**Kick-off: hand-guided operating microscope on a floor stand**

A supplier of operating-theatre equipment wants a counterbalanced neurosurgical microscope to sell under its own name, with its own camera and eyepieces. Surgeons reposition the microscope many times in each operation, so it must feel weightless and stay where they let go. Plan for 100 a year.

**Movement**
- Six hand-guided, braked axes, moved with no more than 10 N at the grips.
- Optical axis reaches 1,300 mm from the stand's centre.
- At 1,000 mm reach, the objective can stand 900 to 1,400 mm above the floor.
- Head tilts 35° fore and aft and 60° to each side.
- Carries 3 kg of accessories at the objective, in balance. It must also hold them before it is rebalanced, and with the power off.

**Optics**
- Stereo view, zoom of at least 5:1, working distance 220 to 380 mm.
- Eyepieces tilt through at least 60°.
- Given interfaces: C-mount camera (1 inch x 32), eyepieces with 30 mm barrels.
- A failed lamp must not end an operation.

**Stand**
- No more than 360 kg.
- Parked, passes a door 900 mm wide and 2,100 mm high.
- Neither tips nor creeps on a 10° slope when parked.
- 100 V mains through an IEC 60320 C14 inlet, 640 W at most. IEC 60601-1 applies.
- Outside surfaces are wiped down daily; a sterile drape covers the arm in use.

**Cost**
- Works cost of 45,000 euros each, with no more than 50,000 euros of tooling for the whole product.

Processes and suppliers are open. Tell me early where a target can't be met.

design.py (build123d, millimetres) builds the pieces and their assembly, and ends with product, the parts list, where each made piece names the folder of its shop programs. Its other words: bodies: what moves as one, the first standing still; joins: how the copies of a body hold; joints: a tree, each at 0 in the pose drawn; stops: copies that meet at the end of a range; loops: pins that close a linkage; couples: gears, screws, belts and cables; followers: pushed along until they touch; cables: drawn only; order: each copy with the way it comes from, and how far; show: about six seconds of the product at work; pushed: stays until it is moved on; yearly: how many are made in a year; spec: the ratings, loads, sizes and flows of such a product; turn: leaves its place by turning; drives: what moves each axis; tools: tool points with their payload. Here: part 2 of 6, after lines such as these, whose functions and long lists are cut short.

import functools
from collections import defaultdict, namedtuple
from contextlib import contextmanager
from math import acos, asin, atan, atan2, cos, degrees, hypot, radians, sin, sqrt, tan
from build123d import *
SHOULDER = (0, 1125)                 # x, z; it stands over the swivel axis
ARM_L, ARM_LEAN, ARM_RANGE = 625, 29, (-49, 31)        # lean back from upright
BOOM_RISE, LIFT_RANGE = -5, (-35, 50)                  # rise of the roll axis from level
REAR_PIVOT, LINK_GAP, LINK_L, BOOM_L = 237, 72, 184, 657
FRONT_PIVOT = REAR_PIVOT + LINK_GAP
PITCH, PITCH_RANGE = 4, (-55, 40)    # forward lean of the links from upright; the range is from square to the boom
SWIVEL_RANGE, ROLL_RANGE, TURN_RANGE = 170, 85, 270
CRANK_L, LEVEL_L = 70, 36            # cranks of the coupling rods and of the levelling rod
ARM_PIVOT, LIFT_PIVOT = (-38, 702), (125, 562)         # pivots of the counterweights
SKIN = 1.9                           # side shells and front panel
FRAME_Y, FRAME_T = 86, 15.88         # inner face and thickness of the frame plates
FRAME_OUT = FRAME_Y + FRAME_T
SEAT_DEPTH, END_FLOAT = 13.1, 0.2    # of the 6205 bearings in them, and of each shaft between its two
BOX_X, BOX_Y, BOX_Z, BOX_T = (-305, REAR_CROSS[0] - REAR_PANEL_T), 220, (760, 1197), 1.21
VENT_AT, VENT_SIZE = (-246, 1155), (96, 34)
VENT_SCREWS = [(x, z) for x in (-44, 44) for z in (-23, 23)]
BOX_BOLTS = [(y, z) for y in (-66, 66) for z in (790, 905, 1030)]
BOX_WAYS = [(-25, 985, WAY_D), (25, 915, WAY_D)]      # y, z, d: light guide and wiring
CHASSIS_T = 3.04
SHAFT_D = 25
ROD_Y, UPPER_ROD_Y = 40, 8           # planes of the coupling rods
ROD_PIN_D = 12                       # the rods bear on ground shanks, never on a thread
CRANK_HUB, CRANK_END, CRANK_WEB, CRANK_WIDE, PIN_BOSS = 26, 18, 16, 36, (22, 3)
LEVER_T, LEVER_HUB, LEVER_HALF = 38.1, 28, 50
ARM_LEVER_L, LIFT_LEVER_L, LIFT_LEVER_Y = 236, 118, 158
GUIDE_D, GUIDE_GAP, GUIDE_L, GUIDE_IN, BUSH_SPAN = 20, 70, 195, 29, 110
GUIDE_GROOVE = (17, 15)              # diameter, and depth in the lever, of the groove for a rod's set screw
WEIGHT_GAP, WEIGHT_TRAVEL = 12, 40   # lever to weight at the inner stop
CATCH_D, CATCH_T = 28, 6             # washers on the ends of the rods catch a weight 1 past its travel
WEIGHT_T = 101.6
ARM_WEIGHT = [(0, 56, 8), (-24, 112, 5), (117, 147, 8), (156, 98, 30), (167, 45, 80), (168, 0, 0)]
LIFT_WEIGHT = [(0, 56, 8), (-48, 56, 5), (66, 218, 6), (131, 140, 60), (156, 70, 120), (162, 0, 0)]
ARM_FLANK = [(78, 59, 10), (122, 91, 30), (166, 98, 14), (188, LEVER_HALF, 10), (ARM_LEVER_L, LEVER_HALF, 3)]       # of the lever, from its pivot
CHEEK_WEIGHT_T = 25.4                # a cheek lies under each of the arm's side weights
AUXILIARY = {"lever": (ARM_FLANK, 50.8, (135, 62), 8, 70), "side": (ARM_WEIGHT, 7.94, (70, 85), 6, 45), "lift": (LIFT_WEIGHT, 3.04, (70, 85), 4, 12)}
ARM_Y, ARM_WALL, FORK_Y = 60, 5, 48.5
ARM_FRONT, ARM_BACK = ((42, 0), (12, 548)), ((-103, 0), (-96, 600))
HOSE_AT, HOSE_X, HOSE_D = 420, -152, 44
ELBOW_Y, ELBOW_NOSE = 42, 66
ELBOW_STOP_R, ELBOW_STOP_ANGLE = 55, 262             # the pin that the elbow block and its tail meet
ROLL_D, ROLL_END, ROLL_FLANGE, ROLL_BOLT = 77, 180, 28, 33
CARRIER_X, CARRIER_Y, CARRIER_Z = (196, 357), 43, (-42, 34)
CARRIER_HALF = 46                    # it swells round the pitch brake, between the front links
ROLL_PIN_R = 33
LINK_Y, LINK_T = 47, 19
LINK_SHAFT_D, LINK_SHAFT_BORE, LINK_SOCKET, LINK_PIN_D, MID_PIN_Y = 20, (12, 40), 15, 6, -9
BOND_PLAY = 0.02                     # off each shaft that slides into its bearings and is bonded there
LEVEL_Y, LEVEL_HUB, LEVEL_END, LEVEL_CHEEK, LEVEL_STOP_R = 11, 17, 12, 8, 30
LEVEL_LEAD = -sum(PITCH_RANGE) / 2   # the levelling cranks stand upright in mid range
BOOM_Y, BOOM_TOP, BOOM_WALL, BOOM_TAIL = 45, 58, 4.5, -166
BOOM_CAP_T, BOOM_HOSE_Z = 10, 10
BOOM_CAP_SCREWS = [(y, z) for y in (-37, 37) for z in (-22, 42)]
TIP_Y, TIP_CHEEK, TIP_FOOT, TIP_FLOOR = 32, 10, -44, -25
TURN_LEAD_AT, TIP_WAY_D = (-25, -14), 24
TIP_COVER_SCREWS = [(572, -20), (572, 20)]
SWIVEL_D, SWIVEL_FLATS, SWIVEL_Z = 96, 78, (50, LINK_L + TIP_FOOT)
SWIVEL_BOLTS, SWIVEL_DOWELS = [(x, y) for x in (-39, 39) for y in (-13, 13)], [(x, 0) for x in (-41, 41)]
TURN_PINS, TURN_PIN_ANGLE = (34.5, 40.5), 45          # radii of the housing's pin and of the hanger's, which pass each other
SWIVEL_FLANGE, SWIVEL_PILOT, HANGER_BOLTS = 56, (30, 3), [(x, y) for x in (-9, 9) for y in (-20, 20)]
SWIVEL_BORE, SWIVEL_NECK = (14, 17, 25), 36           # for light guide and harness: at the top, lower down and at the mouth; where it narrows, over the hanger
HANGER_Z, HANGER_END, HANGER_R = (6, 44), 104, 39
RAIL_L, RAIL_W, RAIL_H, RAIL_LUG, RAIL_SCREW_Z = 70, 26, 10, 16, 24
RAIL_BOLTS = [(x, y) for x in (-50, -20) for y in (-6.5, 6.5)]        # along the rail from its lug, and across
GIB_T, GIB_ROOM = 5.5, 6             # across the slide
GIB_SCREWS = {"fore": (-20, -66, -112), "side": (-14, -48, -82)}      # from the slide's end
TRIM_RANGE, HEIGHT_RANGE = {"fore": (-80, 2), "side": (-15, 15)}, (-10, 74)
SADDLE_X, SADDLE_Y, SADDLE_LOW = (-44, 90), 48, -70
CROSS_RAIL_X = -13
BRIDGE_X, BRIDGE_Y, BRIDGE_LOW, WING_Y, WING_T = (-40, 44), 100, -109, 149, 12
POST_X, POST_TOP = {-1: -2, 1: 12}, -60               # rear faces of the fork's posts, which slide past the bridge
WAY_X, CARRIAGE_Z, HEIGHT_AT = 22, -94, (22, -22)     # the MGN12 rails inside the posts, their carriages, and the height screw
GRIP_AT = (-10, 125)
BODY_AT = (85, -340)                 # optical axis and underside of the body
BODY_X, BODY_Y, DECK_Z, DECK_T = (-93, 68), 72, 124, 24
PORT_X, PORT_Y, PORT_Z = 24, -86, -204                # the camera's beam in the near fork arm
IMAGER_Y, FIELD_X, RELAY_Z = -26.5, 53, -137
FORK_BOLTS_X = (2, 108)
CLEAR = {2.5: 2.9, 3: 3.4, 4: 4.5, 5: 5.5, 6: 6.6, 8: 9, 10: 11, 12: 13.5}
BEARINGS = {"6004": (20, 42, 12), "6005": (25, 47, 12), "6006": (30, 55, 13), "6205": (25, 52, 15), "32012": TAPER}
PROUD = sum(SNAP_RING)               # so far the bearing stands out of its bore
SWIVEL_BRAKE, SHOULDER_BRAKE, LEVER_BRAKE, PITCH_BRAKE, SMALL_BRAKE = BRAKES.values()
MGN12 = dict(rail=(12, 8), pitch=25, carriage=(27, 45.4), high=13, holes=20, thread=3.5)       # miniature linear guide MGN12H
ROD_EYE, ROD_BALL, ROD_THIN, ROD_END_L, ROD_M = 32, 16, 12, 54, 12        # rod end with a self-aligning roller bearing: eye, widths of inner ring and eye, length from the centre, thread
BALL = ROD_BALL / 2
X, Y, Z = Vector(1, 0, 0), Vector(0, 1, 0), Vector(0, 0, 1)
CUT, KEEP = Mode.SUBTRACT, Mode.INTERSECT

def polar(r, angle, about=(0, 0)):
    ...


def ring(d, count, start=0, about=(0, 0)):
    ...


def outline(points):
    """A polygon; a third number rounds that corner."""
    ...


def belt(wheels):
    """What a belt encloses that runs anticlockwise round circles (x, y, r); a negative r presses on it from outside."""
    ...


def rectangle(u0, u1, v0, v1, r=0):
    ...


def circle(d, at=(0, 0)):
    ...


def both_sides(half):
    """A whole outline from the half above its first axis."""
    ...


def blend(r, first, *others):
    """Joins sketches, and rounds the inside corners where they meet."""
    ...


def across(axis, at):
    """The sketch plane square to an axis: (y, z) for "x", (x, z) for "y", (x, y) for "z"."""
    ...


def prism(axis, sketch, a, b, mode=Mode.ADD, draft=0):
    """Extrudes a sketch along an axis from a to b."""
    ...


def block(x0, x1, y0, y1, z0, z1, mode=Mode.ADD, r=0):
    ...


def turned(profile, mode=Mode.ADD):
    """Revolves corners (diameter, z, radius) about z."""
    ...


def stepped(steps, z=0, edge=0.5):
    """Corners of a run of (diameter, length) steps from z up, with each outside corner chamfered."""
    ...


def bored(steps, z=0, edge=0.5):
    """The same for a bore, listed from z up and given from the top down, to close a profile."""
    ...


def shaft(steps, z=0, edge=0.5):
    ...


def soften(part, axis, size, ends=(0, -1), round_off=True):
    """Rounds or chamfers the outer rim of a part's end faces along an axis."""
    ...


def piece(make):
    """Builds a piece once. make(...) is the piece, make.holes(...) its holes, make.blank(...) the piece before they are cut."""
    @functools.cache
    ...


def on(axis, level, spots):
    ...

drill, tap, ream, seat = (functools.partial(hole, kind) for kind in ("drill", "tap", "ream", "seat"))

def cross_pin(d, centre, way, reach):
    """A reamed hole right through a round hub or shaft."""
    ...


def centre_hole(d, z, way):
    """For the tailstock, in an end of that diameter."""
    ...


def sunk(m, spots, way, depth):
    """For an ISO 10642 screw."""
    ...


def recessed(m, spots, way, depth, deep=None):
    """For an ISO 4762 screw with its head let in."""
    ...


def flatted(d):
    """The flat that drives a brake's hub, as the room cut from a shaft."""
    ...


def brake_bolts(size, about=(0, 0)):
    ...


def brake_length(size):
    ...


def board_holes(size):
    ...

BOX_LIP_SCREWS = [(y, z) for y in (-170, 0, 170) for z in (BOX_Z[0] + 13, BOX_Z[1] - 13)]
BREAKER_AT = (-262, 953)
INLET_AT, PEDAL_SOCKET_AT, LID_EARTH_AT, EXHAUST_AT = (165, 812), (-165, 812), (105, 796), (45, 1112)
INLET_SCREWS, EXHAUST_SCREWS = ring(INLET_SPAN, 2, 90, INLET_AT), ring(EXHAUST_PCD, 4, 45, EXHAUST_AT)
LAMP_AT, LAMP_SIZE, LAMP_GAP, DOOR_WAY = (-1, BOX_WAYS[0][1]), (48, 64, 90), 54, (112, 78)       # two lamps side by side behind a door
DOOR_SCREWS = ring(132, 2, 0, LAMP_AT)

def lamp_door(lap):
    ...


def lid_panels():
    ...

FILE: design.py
@piece
def make_box_lid():
    with BuildPart() as lid:
        lid_panels().fold()
        drill(CLEAR[4], on("x", BOX_X[0], BOX_LIP_SCREWS + EXHAUST_SCREWS), X, BOX_T)
        for d, spots in ((CLEAR[3], INLET_SCREWS), (20.2, [PEDAL_SOCKET_AT]), (4, [LID_EARTH_AT]), (6.4, DOOR_SCREWS)):
            drill(d, on("x", BOX_X[0], spots), X, BOX_T)
        drill(12.2, on("y", -BOX_Y, [BREAKER_AT]), Y, BOX_T)
        for side in (-1, 1):
            drill(CLEAR[3], on("y", side * BOX_Y, [(VENT_AT[0] + x, VENT_AT[1] + z) for x, z in VENT_SCREWS]), -Y * side, BOX_T)
    return lid.part


@piece
def make_lamp_door():
    with BuildPart() as door:
        prism("x", Pos(*LAMP_AT) * lamp_door(10), -SKIN, 0)
        drill(CLEAR[5], on("x", 0, DOOR_SCREWS), -X, SKIN)
    return door.part


@piece
def make_vent_grille():
    """Screwed on from inside, by its flange."""
    u, v = VENT_SIZE[0] / 2 - 0.3, VENT_SIZE[1] / 2 - 0.3
    with BuildPart() as grille:
        block(-u - 5, u + 5, -v - 12, v + 12, -2, 0, r=4)
        block(-u, u, -v, v, 0, 2.5, r=2)
        for x in (-30, 0, 30):
            for y in (-10, 0, 10):
                block(x - 13.5, x + 13.5, y - 3, y + 3, -2, 2.5, CUT, r=1)
        drill(CLEAR[3], on("z", 0, VENT_SCREWS), -Z, 2)
    return grille.part


# units on the chassis: y, z of the middle, and the pattern of their screws
CONTROL_BOARD, BRAKE_BOARD, HEAD_BOARD = (120, 100), (120, 70), (84, 36)
COILS = {"swivel": SWIVEL_BRAKE, "arm": SHOULDER_BRAKE, "lift": SHOULDER_BRAKE, "lever": LEVER_BRAKE, "roll": SMALL_BRAKE, "pitch": PITCH_BRAKE, "turn": SMALL_BRAKE}
# the middles of the plugs on each board
PLUGS = {"control": {"supply": (-52, 22), "pedal": (-36, 43), "arm weight": (-12, 43), "near lift weight": (12, 43), "far lift weight": (36, 43), "head": (53, 20), "panel": (53, -4), "fan": (53, -26), "brakes": (-20, -43), "lamp": (20, -43)},
         "brakes": {"control": (-38, 28), **{name: (-19 + 11 * k, 28) for k, name in enumerate(COILS)}},
         "panel": {"control": (0, 28), "keypad": (0, -9)},
         "head": {"control": (-25, 14), "near grip": (-9.5, 14), "far grip": (4, 14), "dial 1": (16, 14), "dial 2": (26, 14),
                  "focus": (-24, -14), "variator": (-10, -14), "compensator": (4, -14), "light": (16, -14), "camera": (26, -14)}}
EARTH_AT = (150, 790)
UNITS = {"transformer": ((-140, 848), ring(50, 3, 90)), "supply": ((0, 845), [(-40, -25), (40, -25), (-40, 25), (40, 25)]),
         "lamp": (LAMP_AT, [(-48, -35), (48, -35), (-48, 35), (48, 35)]), "ballast": ((145, 930), [(-35, -75), (35, -75), (-35, 75), (35, 75)]),
         "control": ((-143, 995), board_holes(CONTROL_BOARD)), "brakes": ((-135, 1110), board_holes(BRAKE_BOARD))}


def unit_screws(name):
    (y, z), pattern = UNITS[name]
    return [(y + u, z + v) for u, v in pattern]


@piece
def make_chassis():
    with BuildPart() as chassis:
        prism("x", rectangle(-BOX_Y + 8, BOX_Y - 8, BOX_Z[0] + 6, BOX_Z[1] - 6, 5), -CHASSIS_T, 0)
        for y, z, d in BOX_WAYS:
            prism("x", circle(d, (y, z)), -CHASSIS_T, 0, CUT)
        drill(CLEAR[6], on("x", 0, BOX_BOLTS), -X, CHASSIS_T)
        sunk(4, on("x", 0, [p for name in ("transformer", "supply", "lamp", "ballast") for p in unit_screws(name)]), -X, CHASSIS_T)
        drill(4.2, on("x", 0, [*unit_screws("control"), *unit_screws("brakes")]), -X, CHASSIS_T)      # for M3 clinch standoffs
        drill(4, on("x", 0, [EARTH_AT]), -X, CHASSIS_T)                                                # for the earth's clinch stud
    return chassis.part


def bare_board(size):
    prism("z", rectangle(-size[0] / 2, size[0] / 2, -size[1] / 2, size[1] / 2, 2), 0, 1.6)
    drill(3.2, on("z", 0, board_holes(size)), Z, 1.6)


@piece
def make_board(size):
    with BuildPart() as board:
        bare_board(size)
    return board.part


# ================================================================ counterweights
STACK_Y = FRAME_Y + SEAT_DEPTH - BEARINGS["6205"][2] - END_FLOAT / 2       # the ends of what lies between two bearings of the frame
STOP_CRANK_Y = LIFT_LEVER_Y - LEVER_T / 2 - CRANK_WIDE         # the lift's stop, just outside the far plate
CRANK_Y = ROD_Y + BALL                                         # web of a lower crank
CRANK_PIN = 21                                                 # its cross pin, from the web's face


@piece
def make_crank():
    """Points along x; its rod lies under z = 0."""
    with BuildPart() as crank:
        prism("z", belt([(0, 0, CRANK_HUB), (CRANK_L, 0, CRANK_END)]), PIN_BOSS[1], CRANK_WEB - PIN_BOSS[1])
        prism("z", circle(PIN_BOSS[0], (CRANK_L, 0)), 0, CRANK_WEB)
        prism("z", circle(2 * CRANK_HUB), 0, CRANK_WIDE - 3)
        prism("z", circle(33), 0, CRANK_WIDE)
        ream(SHAFT_D, [(0, 0, CRANK_WIDE)], -Z, CRANK_WIDE)
        ream(ROD_PIN_D, [(CRANK_L, 0, CRANK_WEB)], -Z, CRANK_WEB)
        cross_pin(8, (0, 0, CRANK_PIN), Y, CRANK_HUB)
    return crank.part


@piece
def make_arm_weight_shaft():
    end = FRAME_Y + SEAT_DEPTH
    with BuildPart() as axle:
        turned(shaft([(SHAFT_D, end + LEVER_T / 2), (30, STACK_Y - LEVER_T / 2), (SHAFT_D, end - STACK_Y)], -end))
        centre_hole(SHAFT_D, -end, 1)
        cross_pin(8, (0, 0, -CRANK_Y - CRANK_PIN), Y, SHAFT_D / 2)
        cross_pin(8, (0, 0, 0), X, SHAFT_D / 2)
    return axle.part


@piece
def make_lift_weight_shaft():
    end = LIFT_LEVER_Y + LEVER_T / 2
    with BuildPart() as axle:
        turned(shaft([(SHAFT_D, end - STACK_Y), (30, STACK_Y + CRANK_Y), (SHAFT_D, end - CRANK_Y)], -end))
        for side in (-1, 1):
            centre_hole(SHAFT_D, side * end, -side)
        prism("z", flatted(SHAFT_D), -end, -FRAME_OUT - LEVER_BRAKE.magnet, CUT)
        for z in (-LIFT_LEVER_Y, CRANK_Y + CRANK_PIN, STOP_CRANK_Y + CRANK_PIN, LIFT_LEVER_Y):
            cross_pin(8, (0, 0, z), Y, SHAFT_D / 2)
    return axle.part


DRIVE_D, DRIVE_L, DRIVE_PCD = 32, 72, 41


def drive_screws():
    return ring(DRIVE_PCD, 4, 45)


def auxiliary_screws(kind):
    return both_sides([AUXILIARY[kind][2]])


@piece
def make_weight_lever(kind):
    """Points along x; the gearmotor lies in its middle, between the two guide rods."""
    flank = ARM_FLANK if kind == "arm" else [(LIFT_LEVER_L - 42, LEVER_HALF, 6), (LIFT_LEVER_L, LEVER_HALF, 3)]
    half, long, neck, lead = LEVER_T / 2, flank[-1][0], flank[0][0] - 14 * (kind == "lift"), 62 if kind == "arm" else 42
    with BuildPart() as lever:
        prism("z", outline(both_sides([(-LEVER_HUB, LEVER_HUB, LEVER_HUB - 0.5), (neck, LEVER_HUB, 10), *flank])), -half, half)
        drill(30, [(lead, 0, half)], -Z, LEVER_T)                    # way of the motor's lead
        if kind == "arm":
            drill(18, [(long, 0, 0)], -X, long - lead)
            tap(8, on("z", -half, auxiliary_screws("lever")), Z, 22, blind=True)
        ream(SHAFT_D, [(0, 0, half)], -Z, LEVER_T)
        cross_pin(8, (0, 0, 0), Y, LEVER_HUB)
        drill(DRIVE_D + 1, [(long, 0, 0)], -X, DRIVE_L + 4, blind=True)
        ream(GUIDE_D, on("x", long, ring(GUIDE_GAP, 2)), -X, GUIDE_IN, blind=True)
        tap(3, on("x", long, drive_screws()), -X, 9, blind=True)
        tap(6, on("z", half, [(long - GUIDE_GROOVE[1], side * GUIDE_GAP / 2) for side in (-1, 1)]), -Z, half - GUIDE_D / 2 + 2)
    return lever.part


def weight(half):
    long, catch = half[-1][0], GUIDE_L - GUIDE_IN - WEIGHT_GAP - WEIGHT_TRAVEL - 0.5
    prism("z", outline(both_sides(half)), -WEIGHT_T / 2, WEIGHT_T / 2)
    drill(GUIDE_D + 2, on("x", 0, ring(GUIDE_GAP, 2)), X, catch + 1)
    ream(GUIDE_D + 3, on("x", 0, ring(GUIDE_GAP, 2)), X, BUSH_SPAN, blind=True)
    drill(CATCH_D + 2, on("x", long, ring(GUIDE_GAP, 2)), -X, long - catch, blind=True)
    drill(24, [(0, 0, 0)], X, WEIGHT_TRAVEL + 36, blind=True)
    tap(3, on("x", 0, drive_screws()), X, 10, blind=True)


@piece
def make_arm_weight():
    with BuildPart() as mass:
        weight(ARM_WEIGHT)
        for side in (-1, 1):
            tap(6, on("z", side * WEIGHT_T / 2, auxiliary_screws("side")), -Z * side, 17, blind=True)
    return mass.part


@piece
def make_lift_weight():
    with BuildPart() as mass:
        weight(LIFT_WEIGHT)
        for side in (-1, 1):
            tap(4, on("z", side * WEIGHT_T / 2, auxiliary_screws("lift")), -Z * side, 11, blind=True)
    return mass.part


@piece
def make_arm_weight_cheek():
    with BuildPart() as mass:
        prism("z", outline(both_sides(ARM_WEIGHT)), 0, CHEEK_WEIGHT_T)
        drill(CLEAR[6], on("z", 0, auxiliary_screws("side")), Z, CHEEK_WEIGHT_T)
    return mass.part


@piece
def make_auxiliary_weight(kind):
    half, t, _, m, _ = AUXILIARY[kind]
    with BuildPart() as mass:
        prism("z", outline(both_sides(half)), 0, t)
        sunk(m, on("z", t, auxiliary_screws(kind)), -Z, t)
    return mass.part


ROD_LENGTHS = {"arm": hypot(SHOULDER[0] - ARM_PIVOT[0], SHOULDER[1] - ARM_PIVOT[1]), "lift": hypot(SHOULDER[0] - LIFT_PIVOT[0], SHOULDER[1] - LIFT_PIVOT[1]), "upper": ARM_L, "level": BOOM_L}


def rod_cut(name):
    """Diameter, bore and length of a rod between its rod ends. The levelling rod is a tube, for the head must outweigh what lies over the roll axis."""
    return *((17.462, 17.462 - 2 * 3.7) if name == "level" else (19.05, 0)), round(ROD_LENGTHS[name] - 2 * ROD_END_L + 3 * ROD_M)


@piece
def make_rod(name):
    d, bore, long = rod_cut(name)
    with BuildPart() as rod:
        turned([(bore, -long / 2), (d, -long / 2), (d, long / 2), (bore, long / 2)])
        for side in (-1, 1):
            tap(ROD_M, [(0, 0, side * long / 2)], -Z * side, 2.25 * ROD_M, blind=True)
    return rod.part


# ================================================================ lower arm and shoulder
ARM_BOSS_Y, FAR_SEAT_Y = -20, 49      # inner faces of the near boss and of the far bearing
TOP_CRANK_Y = ROD_Y - BALL            # far face of the crank in the arm
ARM_ACCESS, HORN_ACCESS = (polar(CRANK_L, 180 + BOOM_RISE - ARM_LEAN, (0, z)) for z in (0, ARM_L))
ELBOW_STOP = polar(ELBOW_STOP_R, ELBOW_STOP_ANGLE, (0, ARM_L))
ARM_FACE, ARM_PAD = ARM_Y - 1, ARM_Y + 1      # spot faces at the elbow, raised pads at the shoulder


def drafted(sketch, half, edge=0):
    """A casting's body about its parting y = 0, with 1 degree of draft each way and rounded rims."""
    with BuildPart(mode=Mode.PRIVATE) as body:
        prism("y", sketch, 0, half, draft=1.1)
        if edge:
            soften(body, Axis.Y, edge, ends=(-1,))
        mirror(about=Plane.XZ)
    return body.part


def arm_skin():
    (f0, f1), (b0, b1) = ARM_FRONT, ARM_BACK
    with BuildPart(mode=Mode.PRIVATE) as skin:
        add(drafted(belt([(0, 0, f0[0]), (f1[0] + 40, f1[1], -40), (0, ARM_L, 38), (-22, ARM_L + 62, -20), (-66, ARM_L + 38, 25), (b1[0] + 20, b1[1], 20), (b0[0] + 24, 0, 24)]), ARM_Y, 4))
        loft([across("x", x) * circle(d, (0, HOSE_AT)) for x, d in ((b1[0] + 4, 96), (HOSE_X, 56))])
        prism("y", circle(60), -ARM_PAD, ARM_PAD)
    return skin.part


def arm_room(prints=0):
    """The core: open at the shoulder and round the elbow."""
    (f0, f1), (b0, b1), w, far = ARM_FRONT, ARM_BACK, ARM_WALL + 0.6, 12 + prints
    with BuildPart(mode=Mode.PRIVATE) as room:
        prism("y", outline([(f0[0] + far, -f0[0] - far), (f0[0] + far, -22), (f0[0] - w - 4, -22), (f0[0] - w, 0), (f1[0] - w, f1[1] - 6), (40 + far, f1[1] - 6), (40 + far, ARM_L + 64 + far), (b1[0] - far, ARM_L + 64 + far),
                            (b1[0] - far, ARM_L + 42), (b1[0] + w + 5, ARM_L + 42), (b1[0] + w, b1[1]), (b0[0] + w, 8), (b0[0] - far, 8), (b0[0] - far, -f0[0] - far)]),
              -ARM_Y + ARM_WALL, ARM_Y - ARM_WALL)
        soften(room, Axis.Y, 3)
        loft([across("x", x) * circle(d, (0, HOSE_AT)) for x, d in ((b1[0] + 8, 82), (HOSE_X + 18, 50), (HOSE_X + 10, 33), (HOSE_X - far, 33))], ruled=True)
        # bosses at the shoulder, the clevis of the rod's pin, and bosses at the elbow
        prism("y", circle(56), -ARM_Y, ARM_BOSS_Y, CUT)
        prism("y", belt([(0, 0, 34), (-CRANK_L, 0, 17)]), -ARM_Y, -CRANK_Y - PIN_BOSS[1], CUT)
        for a, b in ((-ARM_Y, -CRANK_Y - PIN_BOSS[1]), (PIN_BOSS[1] - TOP_CRANK_Y, ARM_BOSS_Y)):
            prism("y", belt([(-CRANK_L, 0, 15), (-CRANK_L + 4, 24, 8), (b0[0] + 6, 24, 8)]), a, b, CUT)
        prism("y", rectangle(b0[0] - 2, -CRANK_L + 10, 21, 31, 4), -ARM_Y, ARM_BOSS_Y - 1, CUT)
        prism("y", circle(27, ARM_ACCESS), -ARM_Y + ARM_WALL, ARM_BOSS_Y)
        prism("y", circle(72), FAR_SEAT_Y - 4, ARM_Y, CUT)
        for side in (-1, 1):
            prism("y", circle(60, (0, ARM_L)), side * FORK_Y, side * ARM_Y, CUT)
            prism("y", circle(26, ELBOW_STOP), side * (ELBOW_Y + 3.5), side * ARM_Y, CUT)
    return room.part


@piece
def make_lower_arm():
    with BuildPart() as arm:
        add(arm_skin())
        add(arm_room(), mode=CUT)
        drill(42, [(0, ARM_PAD, 0)], -Y, ARM_PAD - FAR_SEAT_Y + 4)
        seat(BEARINGS["6005"][1], [(0, ARM_PAD, 0)], -Y, ARM_PAD - FAR_SEAT_Y, blind=True)
        seat(SHAFT_D, [(0, ARM_PAD, 0)], -Y, 2 * ARM_PAD)
        drill(SHAFT_D, [(0, -ARM_PAD, 0)], Y, 1, sink=SHAFT_D + 1)
        seat(26, [(0, ARM_FACE, ARM_L)], -Y, 2 * ARM_FACE)
        for side in (-1, 1):
            drill(58, [(0, side * ARM_Y, ARM_L)], -Y * side, ARM_Y - ARM_FACE)
        cross_pin(8, (0, -44, 0), Z, 28)
        ream(ROD_PIN_D, [(-CRANK_L, -ARM_Y, 0)], Y, ARM_Y + ARM_BOSS_Y)
        ream(12, on("y", ARM_Y, [ELBOW_STOP]), -Y, 2 * ARM_Y)
        # ways in for the bolts of the rods
        drill(22, on("y", ARM_Y, [(-CRANK_L, 0)]), -Y, ARM_WALL + 1)
        for side in (-1, 1):
            drill(25, on("y", side * ARM_Y, [ARM_ACCESS]), -Y * side, ARM_WALL + 1)
            drill(19, on("y", side * ARM_Y, [HORN_ACCESS]), -Y * side, ARM_WALL + 1)
        seat(38, [(HOSE_X, 0, HOSE_AT)], X, 14)
    return arm.part


MAGNET_Y = FRAME_OUT - SHOULDER_BRAKE.flange[1]
BRAKE_END, BRAKE_FLAT = MAGNET_Y + brake_length(SHOULDER_BRAKE), brake_length(SHOULDER_BRAKE) - SHOULDER_BRAKE.magnet + 1


@piece
def make_trunnion():
    """Along z from the brake's end; the lift shaft runs in a bush in its inner end."""
    long = BRAKE_END + ARM_BOSS_Y
    with BuildPart() as trunnion:
        turned([(0, 0), *stepped([(SHAFT_D, long)]), (17, long), (16, long - 0.5), (16, long - 15), (0, long - 15)])
        prism("z", flatted(SHAFT_D), 0, BRAKE_FLAT, CUT)
        centre_hole(SHAFT_D, 0, 1)
        cross_pin(8, (0, 0, BRAKE_END - 44), Y, SHAFT_D / 2)
    return trunnion.part


@piece
def make_lift_shaft():
    with BuildPart() as axle:
        turned(shaft([(SHAFT_D - BOND_PLAY, BRAKE_END - ARM_BOSS_Y - 0.3), (13.95, 14)]))
        prism("z", flatted(SHAFT_D), 0, BRAKE_FLAT, CUT)
        centre_hole(14, BRAKE_END - ARM_BOSS_Y + 13.7, -1)
        cross_pin(8, (0, 0, BRAKE_END - TOP_CRANK_Y + CRANK_PIN), Y, SHAFT_D / 2)
    return axle.part


@piece
def make_shoulder_spacer():
    with BuildPart() as spacer:
        turned([*stepped([(31, STACK_Y - ARM_PAD)], edge=0.3), *bored([(SHAFT_D + 0.2, STACK_Y - ARM_PAD)], edge=0.3)])
    return spacer.part


@piece
def make_pivot_cap(d, face, cheek):
    """A cap with its half of the pivot pin; the two halves meet at z = 0, on a stud."""
    top = face + 8
    with BuildPart() as cap:
        turned([(0, 0), *stepped([(LINK_SHAFT_D, cheek + PROUD), (26, face - cheek - PROUD)])[:-2], (26, face), (d, face), (d, top, 3), (0, top)])
        tap(8, [(0, 0, 0)], Z, 23, blind=True)
        drill(3, on("z", top, ring(d / 2, 2)), -Z, 3, blind=True)          # for a pin spanner
    return cap.part


ELBOW_CAP, TIP_CAP = (56, ARM_FACE, ELBOW_Y), (46, BOOM_Y - 1, TIP_Y)


@piece
def make_hose_cuff():
    with BuildPart() as cuff:
        turned([*stepped([(37.94, 8), (48, 42)], -8), *bored([(28, 30), (HOSE_D + 0.4, 20)], -8)])
    return cuff.part


# ================================================================ elbow and roll axis
def bearing_bore(spots, long, way=-Y):
    """Right through, for a 6004 with its snap ring at either end."""
    d = BEARINGS["6004"][1]
    seat(d, spots, way, long)
    drill(d, [spot + way * long for spot in spots], -way, 1, sink=d + 1)


def roll_bolts():
    return [(y, z) for y in (-ROLL_BOLT, ROLL_BOLT) for z in (-ROLL_BOLT, ROLL_BOLT)]


BRAKE_FLOOR, BRAKE_BORE = ELBOW_NOSE - brake_length(SMALL_BRAKE) - 4, SMALL_BRAKE.d + 1
CLEVIS_IN, CLEVIS_OUT, CLEVIS_FLOOR = 11, 24, -33


@piece
def make_elbow_block():
    with BuildPart() as elbow:
        body = outline(both_sides([(-36, ELBOW_Y, 35), (ELBOW_NOSE, ELBOW_Y)]))
        prism("y", body, -ELBOW_Y, ELBOW_Y)
        prism("y", blend(9, body, belt([(-CRANK_L, 0, 18), (0, 0, 24)])), UPPER_ROD_Y - CLEVIS_OUT, UPPER_ROD_Y + CLEVIS_OUT)      # clevis for the rod
        block(-2 * CRANK_L, CLEVIS_FLOOR, UPPER_ROD_Y - CLEVIS_IN, UPPER_ROD_Y + CLEVIS_IN, -ELBOW_Y, ELBOW_Y, CUT)
        bearing_bore([Y * ELBOW_Y], 2 * ELBOW_Y)
        ream(ROD_PIN_D, [(-CRANK_L, UPPER_ROD_Y + CLEVIS_OUT, 0)], -Y, 2 * CLEVIS_OUT)
        seat(BRAKE_BORE, [(ELBOW_NOSE, 0, 0)], -X, ELBOW_NOSE - BRAKE_FLOOR, blind=True)
        tap(SMALL_BRAKE.m, on("x", BRAKE_FLOOR, brake_bolts(SMALL_BRAKE)), -X, 8, blind=True)
        tap(8, on("x", ELBOW_NOSE, roll_bolts()), -X, 20, blind=True)
        drill(7, [(BRAKE_FLOOR + 8, 0, -ELBOW_Y)], Z, 14)                                          # the brake's lead
    return elbow.part


ROLL_SEATS = (ELBOW_NOSE + 12, ROLL_END - BEARINGS["6006"][2])


def arc_slot(r, middle, swing, pin):
    """A slot for a stop pin that swings so far each way from the middle."""
    ends = [polar(r, middle + side * (swing - degrees(0.2 / r))) for side in (1, -1)]
    return Face(Wire([Edge.make_three_point_arc(ends[0], polar(r, middle), ends[1])]).offset_2d(pin / 2 + 0.2))


def roll_slot():
    return arc_slot(ROLL_PIN_R, 180, ROLL_RANGE, 5)


@piece
def make_roll_housing():
    """Along z from the elbow block."""
    long, (_, outer, wide) = ROLL_END - ELBOW_NOSE, BEARINGS["6006"]
    rear = ROLL_SEATS[0] - ELBOW_NOSE + wide
    with BuildPart() as housing:
        turned([(BRAKE_BORE - 1, -3), (BRAKE_BORE, -2.5), (BRAKE_BORE, 0), (112, 0), (112, ROLL_FLANGE - 14), (ROLL_D + 7, ROLL_FLANGE), (ROLL_D, ROLL_FLANGE), (ROLL_D, long - 1), (ROLL_D - 2, long),
                *bored([(outer, rear + 3), (48, long - rear - wide), (outer, wide)], -3)])
        prism("z", rectangle(-ELBOW_Y, ELBOW_Y, -ELBOW_Y, ELBOW_Y), -3, long, KEEP)
        prism("z", roll_slot(), long - 5, long, CUT)
        drill(15, on("z", ROLL_FLANGE, roll_bolts()), -Z, ROLL_FLANGE - 10)
        drill(CLEAR[8], on("z", 0, roll_bolts()), Z, 10)
    return housing.part


ROLL_PILOT, ROLL_BORE, CARRIER_FLANGE = 5, (18, 112), ROLL_END + 2       # the flange reaches from there to the carrier
CARRIER_BOLTS, ROLL_SHOULDER = ring(56, 4, 45), BRAKE_FLOOR + brake_length(SMALL_BRAKE)


@piece
def make_roll_shaft():
    """Its flange carries the boom."""
    start, face, d = BRAKE_FLOOR + 6, CARRIER_X[0], BEARINGS["6006"][0]
    with BuildPart() as axle:
        turned(shaft([(20, ROLL_SHOULDER - start), (d, ROLL_SEATS[0] - ROLL_SHOULDER), (27.6, 3), (d, ROLL_END - ROLL_SEATS[0] - 3), (37, CARRIER_FLANGE - ROLL_END),
                      (ROLL_D - 2, face - CARRIER_FLANGE), (d - 0.02, ROLL_PILOT)], start))
        prism("z", flatted(20), start, ROLL_SHOULDER, CUT)
        centre_hole(20, start, 1)
        prism("z", circle(ROLL_BORE[0]), face + ROLL_PILOT, face + ROLL_PILOT - ROLL_BORE[1], CUT)
        recessed(8, on("z", CARRIER_FLANGE, CARRIER_BOLTS), Z, face - CARRIER_FLANGE, 7)
        ream(5, [(-ROLL_PIN_R, 0, CARRIER_FLANGE)], Z, face - CARRIER_FLANGE)
    return axle.part


# the pitch brake lies in a bore of the carrier, and hangs on the shield that closes it
PITCH_BORE, PITCH_FLOOR, SHIELD_X, SHIELD_Y, SHIELD_PILOT = PITCH_BRAKE.d + 2, MID_PIN_Y - 7, FRONT_PIVOT - 47.5, 31, 2
SHIELD_SCREWS, PITCH_LEAD_AT = [(FRONT_PIVOT + x, z) for x in (-41.5, 41.5) for z in (-24, 24)], (FRONT_PIVOT - 41, 6)


def carrier_side():
    (x0, x1), (z0, z1), x, half = CARRIER_X, CARRIER_Z, FRONT_PIVOT, CARRIER_HALF
    return outline([(x0, z0, 2), (x - 34, z0, 30), (x - 18, -half, 30), (x1 - 20, -half, 6), (x1, 20 - half, 6), (x1, half, 22), (x - 14, half, 20), (x - 29, z1, 10), (x0, z1, 2)])


@piece
def make_carrier():
    (x0, x1), top = CARRIER_X, CARRIER_Z[1]
    with BuildPart() as carrier:
        prism("y", carrier_side(), -CARRIER_Y, CARRIER_Y)
        block(SHIELD_X, x1, SHIELD_Y, CARRIER_Y, -CARRIER_HALF, CARRIER_HALF, CUT)
        bearing_bore(on("y", CARRIER_Y, [(REAR_PIVOT, 0)]), 2 * CARRIER_Y)
        seat(PITCH_BORE, [(FRONT_PIVOT, SHIELD_Y, 0)], -Y, SHIELD_Y - PITCH_FLOOR, blind=True)
        bearing_bore(on("y", PITCH_FLOOR, [(FRONT_PIVOT, 0)]), CARRIER_Y + PITCH_FLOOR)
        tap(4, on("y", SHIELD_Y, SHIELD_SCREWS), -Y, 11, blind=True)
        seat(BEARINGS["6006"][0], [(x0, 0, 0)], X, ROLL_PILOT + 1, blind=True)
        tap(8, on("x", x0, CARRIER_BOLTS), X, 20, blind=True)
        ream(5, [(x0, 0, -ROLL_PIN_R)], X, 8, blind=True)
        drill(10, on("z", top, [PITCH_LEAD_AT]), -Z, top - 8, blind=True)
        drill(8, [(FRONT_PIVOT, MID_PIN_Y, -CARRIER_HALF)], Z, CARRIER_HALF - PITCH_BORE / 2 + 1)       # way in for the hub's pin
    return carrier.part


@piece
def make_brake_shield():
    """Carries the front links' far bearing outside, and the magnet inside."""
    back = SHIELD_Y - SHIELD_PILOT
    with BuildPart() as shield:
        prism("y", (carrier_side() & rectangle(SHIELD_X + 0.2, CARRIER_X[1] + 1, -2 * CARRIER_HALF, 2 * CARRIER_HALF)).faces()[0], SHIELD_Y, CARRIER_Y)
        prism("y", circle(PITCH_BORE - 0.05, (FRONT_PIVOT, 0)), back, SHIELD_Y)
        bearing_bore(on("y", back, [(FRONT_PIVOT, 0)]), CARRIER_Y - back, Y)
        sunk(4, on("y", CARRIER_Y, SHIELD_SCREWS), -Y, CARRIER_Y - SHIELD_Y)
        sunk(PITCH_BRAKE.m, on("y", CARRIER_Y, brake_bolts(PITCH_BRAKE, (FRONT_PIVOT, 0))), -Y, CARRIER_Y - back)
    return shield.part


# ================================================================ links and boom
LINK_PIN_Y, LINK_PIN_IN = LINK_Y + LINK_SOCKET / 2, 17
TOP_PIN_LEAN = {"rear": 30, "front": 0}       # each upper pin enters square to the round of its link's head
LINK_OUTLINES = {"rear": [(0, 0, 25), (18, 122, -22), (0, LINK_L, 33), (-18, 214, 12), (-79, 157, 7), (-74, 120, -14)],
                 "front": [(0, 0, 24), (36, 44, 24), (34, 80, 24), (0, LINK_L, 24), (-36, 70, -40)]}
LINK_POCKET, LINK_POCKET_Y = [(-25, 26, 8), (12, 26, 8), (-11, 120, 20), (-10, 150, 8), (-40, 186, 8), (-72, 156, 8), (-52, 124, 20)], LINK_Y + LINK_T - 5       # lightens the rear links


@piece
def make_link(which, side):
    """From its lower pivot up; the shafts sit in blind sockets on the inner face."""
    inner, outer = side * LINK_Y, side * (LINK_Y + LINK_T)
    with BuildPart() as link:
        prism("y", belt(LINK_OUTLINES[which]), inner, outer)
        soften(link, Axis.Y, 2, ends=(0 if side < 0 else -1,), round_off=False)
        if which == "rear":
            prism("y", outline(LINK_POCKET), inner, side * LINK_POCKET_Y, CUT)
        seat(LINK_SHAFT_D, on("y", inner, [(0, 0), (0, LINK_L)]), Y * side, LINK_SOCKET, blind=True)
        for z, way, reach in ((0, Z, 25), (LINK_L, -Z.rotate(Axis.Y, TOP_PIN_LEAN[which]), 24 if which == "front" else 33)):
            ream(LINK_PIN_D, [Vector(0, side * LINK_PIN_Y, z) - way * reach], way, reach + LINK_PIN_IN, blind=True)
    return link.part

@piece
def make_link_shaft():
    """Solid where the crank or the brake is pinned."""
    end, (bore, deep) = LINK_Y + LINK_SOCKET - 0.5, LINK_SHAFT_BORE
    with BuildPart() as axle:
        turned([(0, deep - end), (bore, deep - end), (bore, -end), *stepped([(LINK_SHAFT_D - BOND_PLAY, 2 * end)], -end), (bore, end), (bore, end - deep), (0, end - deep)])
        for z in (-LINK_PIN_Y, MID_PIN_Y, LINK_PIN_Y):
            cross_pin(LINK_PIN_D, (0, 0, z), Y, LINK_SHAFT_D / 2)
    return axle.part


LEVEL_GAP = LEVEL_Y - BALL - 0.1, LEVEL_Y + BALL + 0.1
LEVEL_SIDES = LEVEL_Y - BALL - LEVEL_CHEEK, LEVEL_Y + BALL + LEVEL_CHEEK


@piece
def make_level_crank():
    """A clevis round the rod's eye."""
    (near, far), end = LEVEL_SIDES, MID_PIN_Y - 7
    with BuildPart() as crank:
        prism("y", belt([(0, 0, LEVEL_HUB), (0, LEVEL_L, LEVEL_END)]), near, far)
        prism("y", circle(2 * LEVEL_HUB), end, far)
        block(-LEVEL_L, LEVEL_L, *LEVEL_GAP, 0, 2 * LEVEL_L, CUT)
        ream(LINK_SHAFT_D, [(0, far, 0)], -Y, far - end)
        ream(ROD_PIN_D, [(0, far, LEVEL_L)], -Y, far - near)
        cross_pin(LINK_PIN_D, Y * MID_PIN_Y, Z.rotate(Axis.Y, -LEVEL_LEAD), LEVEL_HUB + 1)
    return crank.part


def level_stops():
    lag = degrees(acos((LEVEL_HUB - LEVEL_END) / LEVEL_L) - acos((LEVEL_HUB + 4) / LEVEL_STOP_R))
    return [polar(LEVEL_STOP_R, 90 - LEVEL_LEAD - lean - side * lag) for lean, side in zip(PITCH_RANGE, (-1, 1))]


def level_pin():
    return polar(LEVEL_L, 90 - LEVEL_LEAD - PITCH - BOOM_RISE)


BOOM_BELLY = [(-95, -60), (62, -60), (515, -12), (596, -15)]
BOOM_NOSE = [(BOOM_L + 90, 12), (BOOM_L + 90, BOOM_TOP - 6)]


def boom_skin():
    b = BOOM_BELLY
    return drafted(outline([(BOOM_TAIL, -38, 7), (*b[0], 30), (*b[1], 100), (*b[2], 300), (*b[3], 40), (BOOM_L - 4, -47, 30), (*BOOM_NOSE[0], 9), (*BOOM_NOSE[1], 14), (BOOM_L + 50, BOOM_TOP, 80), (BOOM_TAIL, BOOM_TOP, 7)]), BOOM_Y, 4)


def boom_room(prints=0):
    """The core: open at the tail, and above and below the tip."""
    b, w, far, half = BOOM_BELLY, BOOM_WALL + 0.5, 8 + prints, BOOM_Y - BOOM_WALL
    with BuildPart(mode=Mode.PRIVATE) as room:
        prism("y", outline([(BOOM_TAIL + 16, -42 + w), *[(x, z + w, r) for (x, z), r in zip(b, (25, 95, 300))], (BOOM_L - 112, -13 + w), (BOOM_L - 112, -47 - far), (BOOM_L + 85, -47 - far), (BOOM_L + 85, BOOM_TOP - 12),
                            (BOOM_L + 50, BOOM_TOP - w), (BOOM_TAIL + 16, BOOM_TOP - w)]), -half, half)
        soften(room, Axis.Y, 3)
        block(BOOM_TAIL - far, BOOM_TAIL + 20, -31, 31, -30, BOOM_TOP - w)
        block(BOOM_L - 62, BOOM_L + 76, -35, 35, 20, BOOM_TOP + far)
        # bosses of the three pivots and of the levelling crank's two stop pins
        for side in (-1, 1):
            prism("y", belt([(-LINK_GAP, 0, 27), (0, 0, 27)]), side * 32, side * BOOM_Y, CUT)
            prism("y", circle(52, (BOOM_L, 0)), side * (TIP_Y + 6), side * BOOM_Y, CUT)
        prism("y", belt([(*spot, 10) for spot in level_stops()]), 32, BOOM_Y, CUT)
        for spot in level_stops():
            prism("y", circle(20, spot), -26, -BOOM_Y, CUT)
    return room.part


@piece
def make_boom():
    pivots, face = [(0, 0), (-LINK_GAP, 0)], LINK_Y - 4
    with BuildPart() as boom:
        add(boom_skin())
        add(boom_room(), mode=CUT)
        bearing_bore(on("y", face, pivots), 2 * face)
        seat(26, [(BOOM_L, TIP_CAP[1], 0)], -Y, 2 * TIP_CAP[1])
        for side in (-1, 1):
            drill(49, on("y", side * BOOM_Y, pivots), -Y * side, BOOM_Y - face)
            drill(48, [(BOOM_L, side * BOOM_Y, 0)], -Y * side, BOOM_Y - TIP_CAP[1])
        ream(8, on("y", BOOM_Y, level_stops()), -Y, 80, blind=True)
        drill(19, on("y", BOOM_Y, [(BOOM_L + level_pin()[0], level_pin()[1])]), -Y, BOOM_WALL + 1)     # way in for the rod's pin
        drill(10, [(0, MID_PIN_Y, BOOM_BELLY[0][1])], Z, BOOM_WALL + 2)                                 # and for the crank's pin
        tap(4, on("x", BOOM_TAIL, BOOM_CAP_SCREWS), X, 10, blind=True)
        tap(4, on("z", BOOM_TOP, TIP_COVER_SCREWS), -Z, BOOM_WALL + 1)
    return boom.part


@piece
def make_boom_cap():
    with BuildPart() as cap:
        prism("x", rectangle(-BOOM_Y + 1, BOOM_Y - 1, -36, BOOM_TOP - 3, 6), -BOOM_CAP_T, 0)
        soften(cap, Axis.X, 2, ends=(0,), round_off=False)
        seat(38, [(-BOOM_CAP_T, 0, BOOM_HOSE_Z)], X, BOOM_CAP_T)
        sunk(4, on("x", -BOOM_CAP_T, BOOM_CAP_SCREWS), X, BOOM_CAP_T)
    return cap.part


@piece
def make_tip_cover():
    """In the boom's coordinates."""
    def hump(inset):
        low = BOOM_TOP - 10 * bool(inset)
        return outline([(BOOM_L - 116 + 42 * bool(inset), low), (BOOM_L + 86 - 2.5 * inset, low), (BOOM_L + 84 - 2 * inset, BOOM_TOP + 6 - inset), (BOOM_L + 14, BOOM_TOP + 30 - inset, 90), (BOOM_L - 104 + 30 * bool(inset), BOOM_TOP + 27 - inset, 16)])

    with BuildPart() as cover:
        prism("y", hump(0), -40, 40)
        fillet([e for e in cover.edges() if abs(e.center().Y) > 39 and e.center().Z > BOOM_TOP + 0.5], 4)
        prism("y", hump(2.5), -36, 36, CUT)
        drill(CLEAR[4], on("z", BOOM_TOP + 30, TIP_COVER_SCREWS), -Z, 30, recess=(8, 22))
    return cover.part


@piece
def make_tip_link():
    """Its two cheeks are a clevis for the levelling rod"""
    pin, inner = polar(LEVEL_L, 90 - LEVEL_LEAD), TIP_Y - TIP_CHEEK
    with BuildPart() as link:
        prism("y", outline([(-31, -12, 9), (-45, TIP_FLOOR + 2, 3), (-45, TIP_FOOT), (70, TIP_FOOT, 6), (78, -8, 10), (76, 8, 8), (24, 29, 9), (pin[0] + 9, 48, 12), (pin[0] - 9, 48, 12), (-29, 27, 24)]), -TIP_Y, TIP_Y)
        block(-60, 62, -inner, inner, TIP_FLOOR, 60, CUT, r=8)
        bearing_bore([Y * TIP_Y], 2 * TIP_Y)
        ream(ROD_PIN_D, on("y", TIP_Y, [pin]), -Y, 2 * TIP_Y)
        drill(CLEAR[5], on("z", TIP_FOOT, SWIVEL_BOLTS), Z, TIP_FLOOR - TIP_FOOT)
        ream(4, on("z", TIP_FOOT, SWIVEL_DOWELS), Z, 6, blind=True)
        tap(SMALL_BRAKE.m, on("z", TIP_FOOT, brake_bolts(SMALL_BRAKE)), Z, 8, blind=True)
        drill(TIP_WAY_D, [(0, 0, TIP_FOOT)], Z, TIP_FLOOR - TIP_FOOT)
        drill(6, [(*TURN_LEAD_AT, TIP_FOOT)], Z, TIP_FLOOR - TIP_FOOT)                            # the brake's lead
    return link.part


# ================================================================ head swivel
SWIVEL_SEATS, SWIVEL_HUB, FLANGE_T = (SWIVEL_Z[0] + 1, 87), SWIVEL_Z[1] - brake_length(SMALL_BRAKE), 5.5
GAUGE_Z, GAUGE_WAYS = SWIVEL_Z[1] - SMALL_BRAKE.magnet, [X.rotate(Axis.Z, angle) for angle in (-135, 0, 135)]       # screws close the holes through which the brake's gap is gauged
NUT_WINDOW_Z, DRAPE_SCREW_Z = 102, 60                 # a cover closes the hole through which the locknut is seen; a screw takes the clip of the sterile drape


@piece
def make_swivel_housing():
    (low, top), (_, outer, wide), floor = SWIVEL_Z, BEARINGS["6005"], SWIVEL_HUB - 1
    with BuildPart() as housing:
        turned([(SWIVEL_D - 10, low), (SWIVEL_D, low + 5), (SWIVEL_D, top - 14), (SWIVEL_D - 2, top),
                *bored([(outer, SWIVEL_SEATS[0] + wide - low), (41, SWIVEL_SEATS[1] - SWIVEL_SEATS[0] - wide), (outer, floor - SWIVEL_SEATS[1]), (BRAKE_BORE, top - floor)], low)])
        block(-SWIVEL_D, SWIVEL_D, -SWIVEL_FLATS / 2, SWIVEL_FLATS / 2, low, top, KEEP)
        tap(5, on("z", top, SWIVEL_BOLTS), -Z, 13, blind=True)
        ream(4, on("z", top, SWIVEL_DOWELS), -Z, 7, blind=True)
        ream(5, [(*polar(TURN_PINS[0], TURN_PIN_ANGLE), low)], Z, 10.5, blind=True)
        for out in GAUGE_WAYS:
            tap(4, [out * SWIVEL_D / 2 + Z * GAUGE_Z], -out, (SWIVEL_D - BRAKE_BORE) / 2 + 1)
        tap(4, [GAUGE_WAYS[0] * SWIVEL_D / 2 + Z * DRAPE_SCREW_Z], -GAUGE_WAYS[0], 8, blind=True)
        drill(6, [(0, -SWIVEL_FLATS / 2, NUT_WINDOW_Z)], Y, (SWIVEL_FLATS - outer) / 2 + 1)
    return housing.part


@piece
def make_swivel_cover():
    with BuildPart() as cover:
        block(-19, 19, -32, 7, 0, 1.21, r=2)
    return cover.part


@piece
def make_swivel_shaft():
    """Its bore opens downward, so that the light guide bends gently away."""
    low, nut, (pilot, deep), (narrow, wide, mouth) = HANGER_Z[1], SWIVEL_SEATS[1] + BEARINGS["6005"][2], SWIVEL_PILOT, SWIVEL_BORE
    top = SWIVEL_Z[1] - 4
    steps = [(pilot - 0.02, deep), (SWIVEL_FLANGE, FLANGE_T), (31, SWIVEL_SEATS[0] - low - FLANGE_T), (25 - BOND_PLAY, nut - SWIVEL_SEATS[0] - 3), (22.6, 3), (25, SWIVEL_HUB - nut), (20, top - SWIVEL_HUB)]
    with BuildPart() as axle:
        turned([*stepped(steps, low - deep), (narrow + 1, top), (narrow, top - 0.5), (narrow, low + SWIVEL_NECK + 0.9), (wide, low + SWIVEL_NECK), (wide, low + 5), (mouth, low - deep)])
        prism("z", flatted(20), SWIVEL_HUB, top, CUT)
        sunk(5, on("z", low + FLANGE_T, HANGER_BOLTS), -Z, FLANGE_T)
    return axle.part


@piece
def make_stop_ring():
    """Each pin stands right across its thickness, and swings through half of the head's turn before it meets the tab."""
    tab = 180 - TURN_RANGE / 2
    apex = (-2.5 / sin(radians(tab)), 0)
    with BuildPart() as loose:
        prism("z", outline([apex, polar(70, 180 - tab, apex), polar(70, 180 + tab, apex)]), 0, 4.76)
        prism("z", circle(2 * TURN_PINS[1] + 6), 0, 4.76, KEEP)
        prism("z", circle(2 * TURN_PINS[0] - 6), 0, 4.76)
        prism("z", circle(SWIVEL_FLANGE + 0.5), 0, 4.76, CUT)
    return loose.part


# ================================================================ balance slides and fork
def dovetail(play=0, gib=0):
    """60 degrees, from its narrow base up; gib widens it on one side."""
    half, high = RAIL_W / 2 + play, RAIL_H + 2 * play
    return outline([(-half, 0), (half + gib, 0), (half + gib + high * FLANK, high), (-half - high * FLANK, high)])


FLANK, SLIDE_PLAY, SLIDE_GAP = tan(radians(30)), 0.05, 0.05       # set up, the gib wedges the two faces together, and leaves of the play only the film of grease
TRIM_TRAVEL = {trim: out - back for trim, (back, out) in TRIM_RANGE.items()}
LUG_BACK = {trim: RAIL_LUG / 2 + out + 3 for trim, (_, out) in TRIM_RANGE.items()}       # the lug's middle from the slide's end, with the screw's collar between
END_SCREWS = [(side * 20, RAIL_SCREW_Z) for side in (-1, 1)]
GIB_FACE = RAIL_W / 2 + SLIDE_PLAY + RAIL_H / 2 * FLANK        # at half its height
GIB_DIMPLE, GIB_WALL = GIB_FACE + 4.2, {"fore": HANGER_R, "side": CROSS_RAIL_X - SADDLE_X[0]}


@piece
def make_slide_rail():
    """Along x, with its lug at the origin."""
    half = RAIL_LUG / 2
    with BuildPart() as rail:
        prism("x", dovetail(), half - RAIL_L, half)
        block(-half, half, -half, half, RAIL_H, RAIL_SCREW_Z + 8)
        tap(8, [(half, 0, RAIL_SCREW_Z)], -X, RAIL_LUG)
        sunk(5, on("z", RAIL_H, RAIL_BOLTS), -Z, RAIL_H)
    return rail.part


def gib_section():
    return [(GIB_FACE + t + dz * FLANK, RAIL_H / 2 + dz) for t, dz in ((0, -4.8), (GIB_T, -4.8), (GIB_T, 4.8), (0, 4.8))]


def gib_screws(trim, y):
    return [Vector(x, y, RAIL_H / 2) for x in GIB_SCREWS[trim]]


@piece
def make_gib(trim):
    """As it lies in its way; the tips of its screws sit in dimples."""
    with BuildPart() as gib:
        prism("x", outline(gib_section()), GIB_SCREWS[trim][-1] - 14, 0)
        drill(4.2, gib_screws(trim, GIB_DIMPLE + 3), -Y, 3, blind=True)
    return gib.part


def slideway(trim, place):
    """The way for a rail and its gib, along x, that ends at the origin of place."""
    with BuildPart(mode=Mode.PRIVATE) as way:
        prism("x", dovetail(SLIDE_PLAY, GIB_ROOM), -200, 1)
        block(-3 - RAIL_LUG - TRIM_TRAVEL[trim], 20, -14, 14, 0, RAIL_SCREW_Z + 9, r=6.5)
    add(place * way.part, mode=CUT)
    tap(4, [(place * Pos(0, *p)).position for p in END_SCREWS], -Plane(place).x_dir, 10, blind=True)
    tap(4, [(place * Pos(p)).position for p in gib_screws(trim, GIB_WALL[trim])], -Plane(place).y_dir, GIB_WALL[trim] - GIB_DIMPLE, recess=(5, 8) if trim == "fore" else None)


HANGER_WAY, HANGER_ROOF = Pos(HANGER_END, 0, HANGER_Z[0]), HANGER_Z[1] - SWIVEL_PILOT[1]
SADDLE_POCKETS = [(13, -34), (36, -14)]        # rear end and roof: it is lightened from below
SADDLE_WAY = Pos(CROSS_RAIL_X, SADDLE_Y, SADDLE_LOW) * Rot(0, 0, 90)


@piece
def make_hanger():
    (low, top), half = HANGER_Z, SWIVEL_BORE[0] / 2
    with BuildPart() as hanger:
        prism("z", belt([(0, 0, HANGER_R), (HANGER_END - 8, -21, 8), (HANGER_END - 8, 21, 8)]), low, top + 16)
        block(-50, 51, -50, 50, top, top + 16, CUT)
        slideway("fore", HANGER_WAY)
        block(-50, half, -half, half, low, HANGER_ROOF, CUT, r=6.5)      # the cables leave at the back, over the rail
        seat(SWIVEL_PILOT[0], [(0, 0, top)], -Z, SWIVEL_PILOT[1] + 0.5, blind=True)
        tap(5, on("z", top, HANGER_BOLTS), -Z, 13, blind=True)
        ream(5, [(*polar(TURN_PINS[1], TURN_PIN_ANGLE), top)], -Z, 10.5, blind=True)
    return hanger.part


@piece
def make_saddle():
    (x0, x1), top = SADDLE_X, HANGER_Z[0] - SLIDE_GAP
    with BuildPart() as saddle:
        prism("y", outline([(x0, SADDLE_LOW), (x1, SADDLE_LOW, 3), (x1, top - 40, 60), (x1 - 8, top, 4), (28, top), (28, -26, 8), (x0, -26, 6)]), -SADDLE_Y, SADDLE_Y)
        for rear, roof in SADDLE_POCKETS:
            block(rear, x1 - 8, -SADDLE_Y + 6, SADDLE_Y - 6, SADDLE_LOW, roof, CUT, r=8)
        slideway("side", SADDLE_WAY)
        tap(5, on("z", top, [(HANGER_END - LUG_BACK["fore"] + x, y) for x, y in RAIL_BOLTS]), -Z, 13, blind=True)
    return saddle.part


@piece
def make_slide_plate():
    with BuildPart() as plate:
        prism("x", rectangle(-26, 26, RAIL_H + 2, RAIL_SCREW_Z + 16, 5), 0, 6.35)
        ream(8, [(6.35, 0, RAIL_SCREW_Z)], -X, 6.35)
        sunk(4, on("x", 6.35, END_SCREWS), -X, 6.35)
    return plate.part


@piece
def make_slide_screw(trim):
    """z = 0 on the inner face of the plate."""
    with BuildPart() as screw:
        turned(shaft([(8, TRIM_TRAVEL[trim] + 12), (6, 3), (14, 3), (7.95, 18)], -TRIM_TRAVEL[trim] - 18, 0.4))
        centre_hole(8, -TRIM_TRAVEL[trim] - 18, 1)
    return screw.part


@piece
def make_slide_knob():
    with BuildPart() as knob:
        turned([(19, 0), (20, 0.5), (20, 10), (44, 10), (46, 11), (46, 19), (42, 22), (34, 22), (32, 21), (0, 21), (0, 0)])
        ream(8, [(0, 0, 0)], Z, 13, blind=True)
        tap(4, [(10, 0, 5)], -X, 7)
    return knob.part


DECK_TOP, BRIDGE_TOP = BODY_AT[1] + DECK_Z + DECK_T, SADDLE_LOW - SLIDE_GAP
BRIDGE_END, BRIDGE_ROOF, WHEEL_LOW = BODY_Y - MGN12["high"], BRIDGE_TOP - 10, DECK_TOP + HEIGHT_RANGE[1]
NUT_L = 14                           # of the height screw's nut, whose flange carries the deck
WAY_SCREWS = [(WAY_X, DECK_TOP + 11 + k * MGN12["pitch"]) for k in range(5)]
CARRIAGE_SCREWS = [(WAY_X + u * MGN12["holes"] / 2, CARRIAGE_Z + v * MGN12["holes"] / 2) for u in (-1, 1) for v in (-1, 1)]
ADAPTER_T, ADAPTER_SPIGOT, ADAPTER_GROOVE = 3, (22, 15), (19, 9)       # the spigot's diameter and length; the groove's diameter, and its depth in the post
LIGHT_AT, FORK_CAP_AT, FORK_POCKET_Y = (-10, -224), (95, -231), BRIDGE_Y - 5
HEIGHT_THREAD = (DECK_TOP - NUT_L + HEIGHT_RANGE[0] - 1, WHEEL_LOW - 3)
# Two stops on the posts land on the bridge at the end of the travel; 1 further down the nut would land on a pinned collar
HEIGHT_COLLAR, COLLAR_PIN_D = (6, 16, 10), 2
STOP_X, STOP_SIZE, STOP_SCREWS_Y = {-1: POST_X[-1] + 5, 1: BRIDGE_X[1] - 5}, (10, 65, 98, 2.66), (79, 91)
CARRIAGE_WALL = 5


@piece
def make_height_screw():
    """At its height in the head; it hangs by its head in the bridge."""
    (low, high), (spigot, _, long) = HEIGHT_THREAD, HEIGHT_COLLAR
    with BuildPart() as screw:
        turned(shaft([(spigot - 0.02, long + 1), (8, high - low), (6, 3), (7.95, BRIDGE_TOP - 3.5 - WHEEL_LOW), (14, 3)], low - long - 1, 0.4))
        centre_hole(spigot, low - long - 1, 1)
        cross_pin(COLLAR_PIN_D, (0, 0, low - long / 2), X, spigot / 2)
    return screw.part


@piece
def make_height_collar():
    bore, d, long = HEIGHT_COLLAR
    with BuildPart() as collar:
        turned(shaft([(d, long)], -long))
        ream(bore, [(0, 0, 0)], -Z, long)
        cross_pin(COLLAR_PIN_D, (0, 0, -long / 2), X, d / 2)
    return collar.part


@piece
def make_slide_stop():
    wide, inner, outer, t = STOP_SIZE
    with BuildPart() as stop:
        block(-wide / 2, wide / 2, inner, outer, 0, t, r=1.5)
        sunk(3, on("z", t, [(0, y) for y in STOP_SCREWS_Y]), -Z, t)
    return stop.part


@piece
def make_height_knob():
    high = BRIDGE_ROOF - 0.1 - WHEEL_LOW
    with BuildPart() as knob:
        turned([(0, 0), *stepped([(52, 8), (16, high - 8)], 0, 1), (0, high)])
        ream(8, [(0, 0, 0)], Z, high)
        tap(4, [(26, 0, 4)], -X, 23, recess=(5, 11))
    return knob.part


@piece
def make_bridge():
    """Its wings pass behind the posts; a lip at each end covers the carriage."""
    (x0, x1), (gx, gy), rear, end = BRIDGE_X, GRIP_AT, POST_X[-1] - 3, BODY_Y - 1
    with BuildPart() as bridge:
        prism("z", outline(both_sides([(x0, WING_Y, 14), (x1 - 20, WING_Y, 14), (x1 - 20, BRIDGE_Y + 3, 6), (rear, BRIDGE_Y + 3, 4.2), (rear, end, 4.2), (x1, end, 1)])), BRIDGE_TOP - WING_T, BRIDGE_TOP)
        prism("z", outline(both_sides([(0, end), (x1, end, 1)])), BRIDGE_LOW, BRIDGE_TOP - WING_T)
        block(4, x1 - 4, CARRIAGE_WALL - BRIDGE_END, BRIDGE_END - CARRIAGE_WALL, BRIDGE_LOW, BRIDGE_ROOF, CUT, r=4.8)       # open below, for the carriages' screws
        for side in (-1, 1):
            block(4, x1 - 4, side * BRIDGE_END, side * (end + 5), BRIDGE_LOW, BRIDGE_TOP, CUT, r=4)
            drill(CLEAR[3], on("y", side * BRIDGE_END, CARRIAGE_SCREWS), -Y * side, CARRIAGE_WALL)
            sunk(5, on("z", BRIDGE_TOP, ring(26, 2, 0, (gx, side * gy))), -Z, WING_T)
            drill(8, [(gx, side * gy, BRIDGE_TOP)], -Z, WING_T)
        tap(5, on("z", BRIDGE_TOP, [(CROSS_RAIL_X - y, SADDLE_Y - LUG_BACK["side"] + x) for x, y in RAIL_BOLTS]), -Z, WING_T)
        ream(8, [(*HEIGHT_AT, BRIDGE_TOP)], -Z, BRIDGE_TOP - BRIDGE_ROOF, recess=(15, 3.5))
    return bridge.part


@piece
def make_fork_arm(side):
    """The near one carries the camera and its beam."""
    inner, outer, rear, front = side * BODY_Y, side * BRIDGE_Y, POST_X[side], BRIDGE_X[1]
    with BuildPart() as arm:
        prism("y", outline([(rear, POST_TOP), (rear, -168, 40), (-26, -214, 20), (-8, -254, 20), (122, -254, 30), (122, DECK_TOP, 30), (front, DECK_TOP, 9), (front, POST_TOP)]), inner, outer)
        soften(arm, Axis.Y, 1.5, ends=(0 if side < 0 else -1,), round_off=False)
        prism("y", rectangle(8, 106, -248, -217, 8), inner, side * FORK_POCKET_Y, CUT)        # lightened from inside
        tap(3, on("y", inner, WAY_SCREWS), Y * side, 8, blind=side > 0)
        sunk(6, on("y", outer, [(x, PORT_Z) for x in FORK_BOLTS_X]), -Y * side, BRIDGE_Y - BODY_Y)
        tap(3, on("z", POST_TOP, [(STOP_X[side], side * y) for y in STOP_SCREWS_Y]), -Z, 9, blind=True)
        drill(19, on("y", outer, [FORK_CAP_AT]), -Y * side, BRIDGE_Y - FORK_POCKET_Y + 1)
        if side < 0:
            port = [(PORT_X, PORT_Y, POST_TOP)]
            prism("y", rectangle(PORT_X - 14, BODY_AT[0] + 14, PORT_Z - 7.05, PORT_Z + 7.05, 6.5), inner, PORT_Y - 7, CUT)
            drill(14, port, -Z, POST_TOP - PORT_Z - 4)
            drill(16, port, -Z, POST_TOP - RELAY_Z, blind=True)
            seat(ADAPTER_SPIGOT[0], port, -Z, ADAPTER_SPIGOT[1] + 1, blind=True)
            tap(5, [(front, PORT_Y, POST_TOP - ADAPTER_GROOVE[1])], -X, front - PORT_X - 10)
            drill(10, on("y", outer, [LIGHT_AT]), Y, BRIDGE_Y - BODY_Y)
    return arm.part


GRIP_X, GRIP_KNEE, GRIP_L, GRIP_ANGLE, GRIP_HALF = (-28, 25), (-8, -80), 122, 40, 20
GRIP_T, GRIP_EDGE, GRIP_BUTTONS = 38, 10, (-26, -50)


def grip_side():
    """Upright under the wing, then back and down."""
    (x0, x1), heading = GRIP_X, 270 - GRIP_ANGLE
    ends = [polar(GRIP_HALF, heading + side * 90, polar(GRIP_L, heading, GRIP_KNEE)) for side in (1, -1)]
    knees = [(x, z + (x - end) / tan(radians(GRIP_ANGLE))) for x, (end, z) in zip((x1, x0), ends)]
    return outline([(x0, 0), (x1, 0), (*knees[0], 36), (*ends[0], 12), (*ends[1], 12), (*knees[1], 24)])
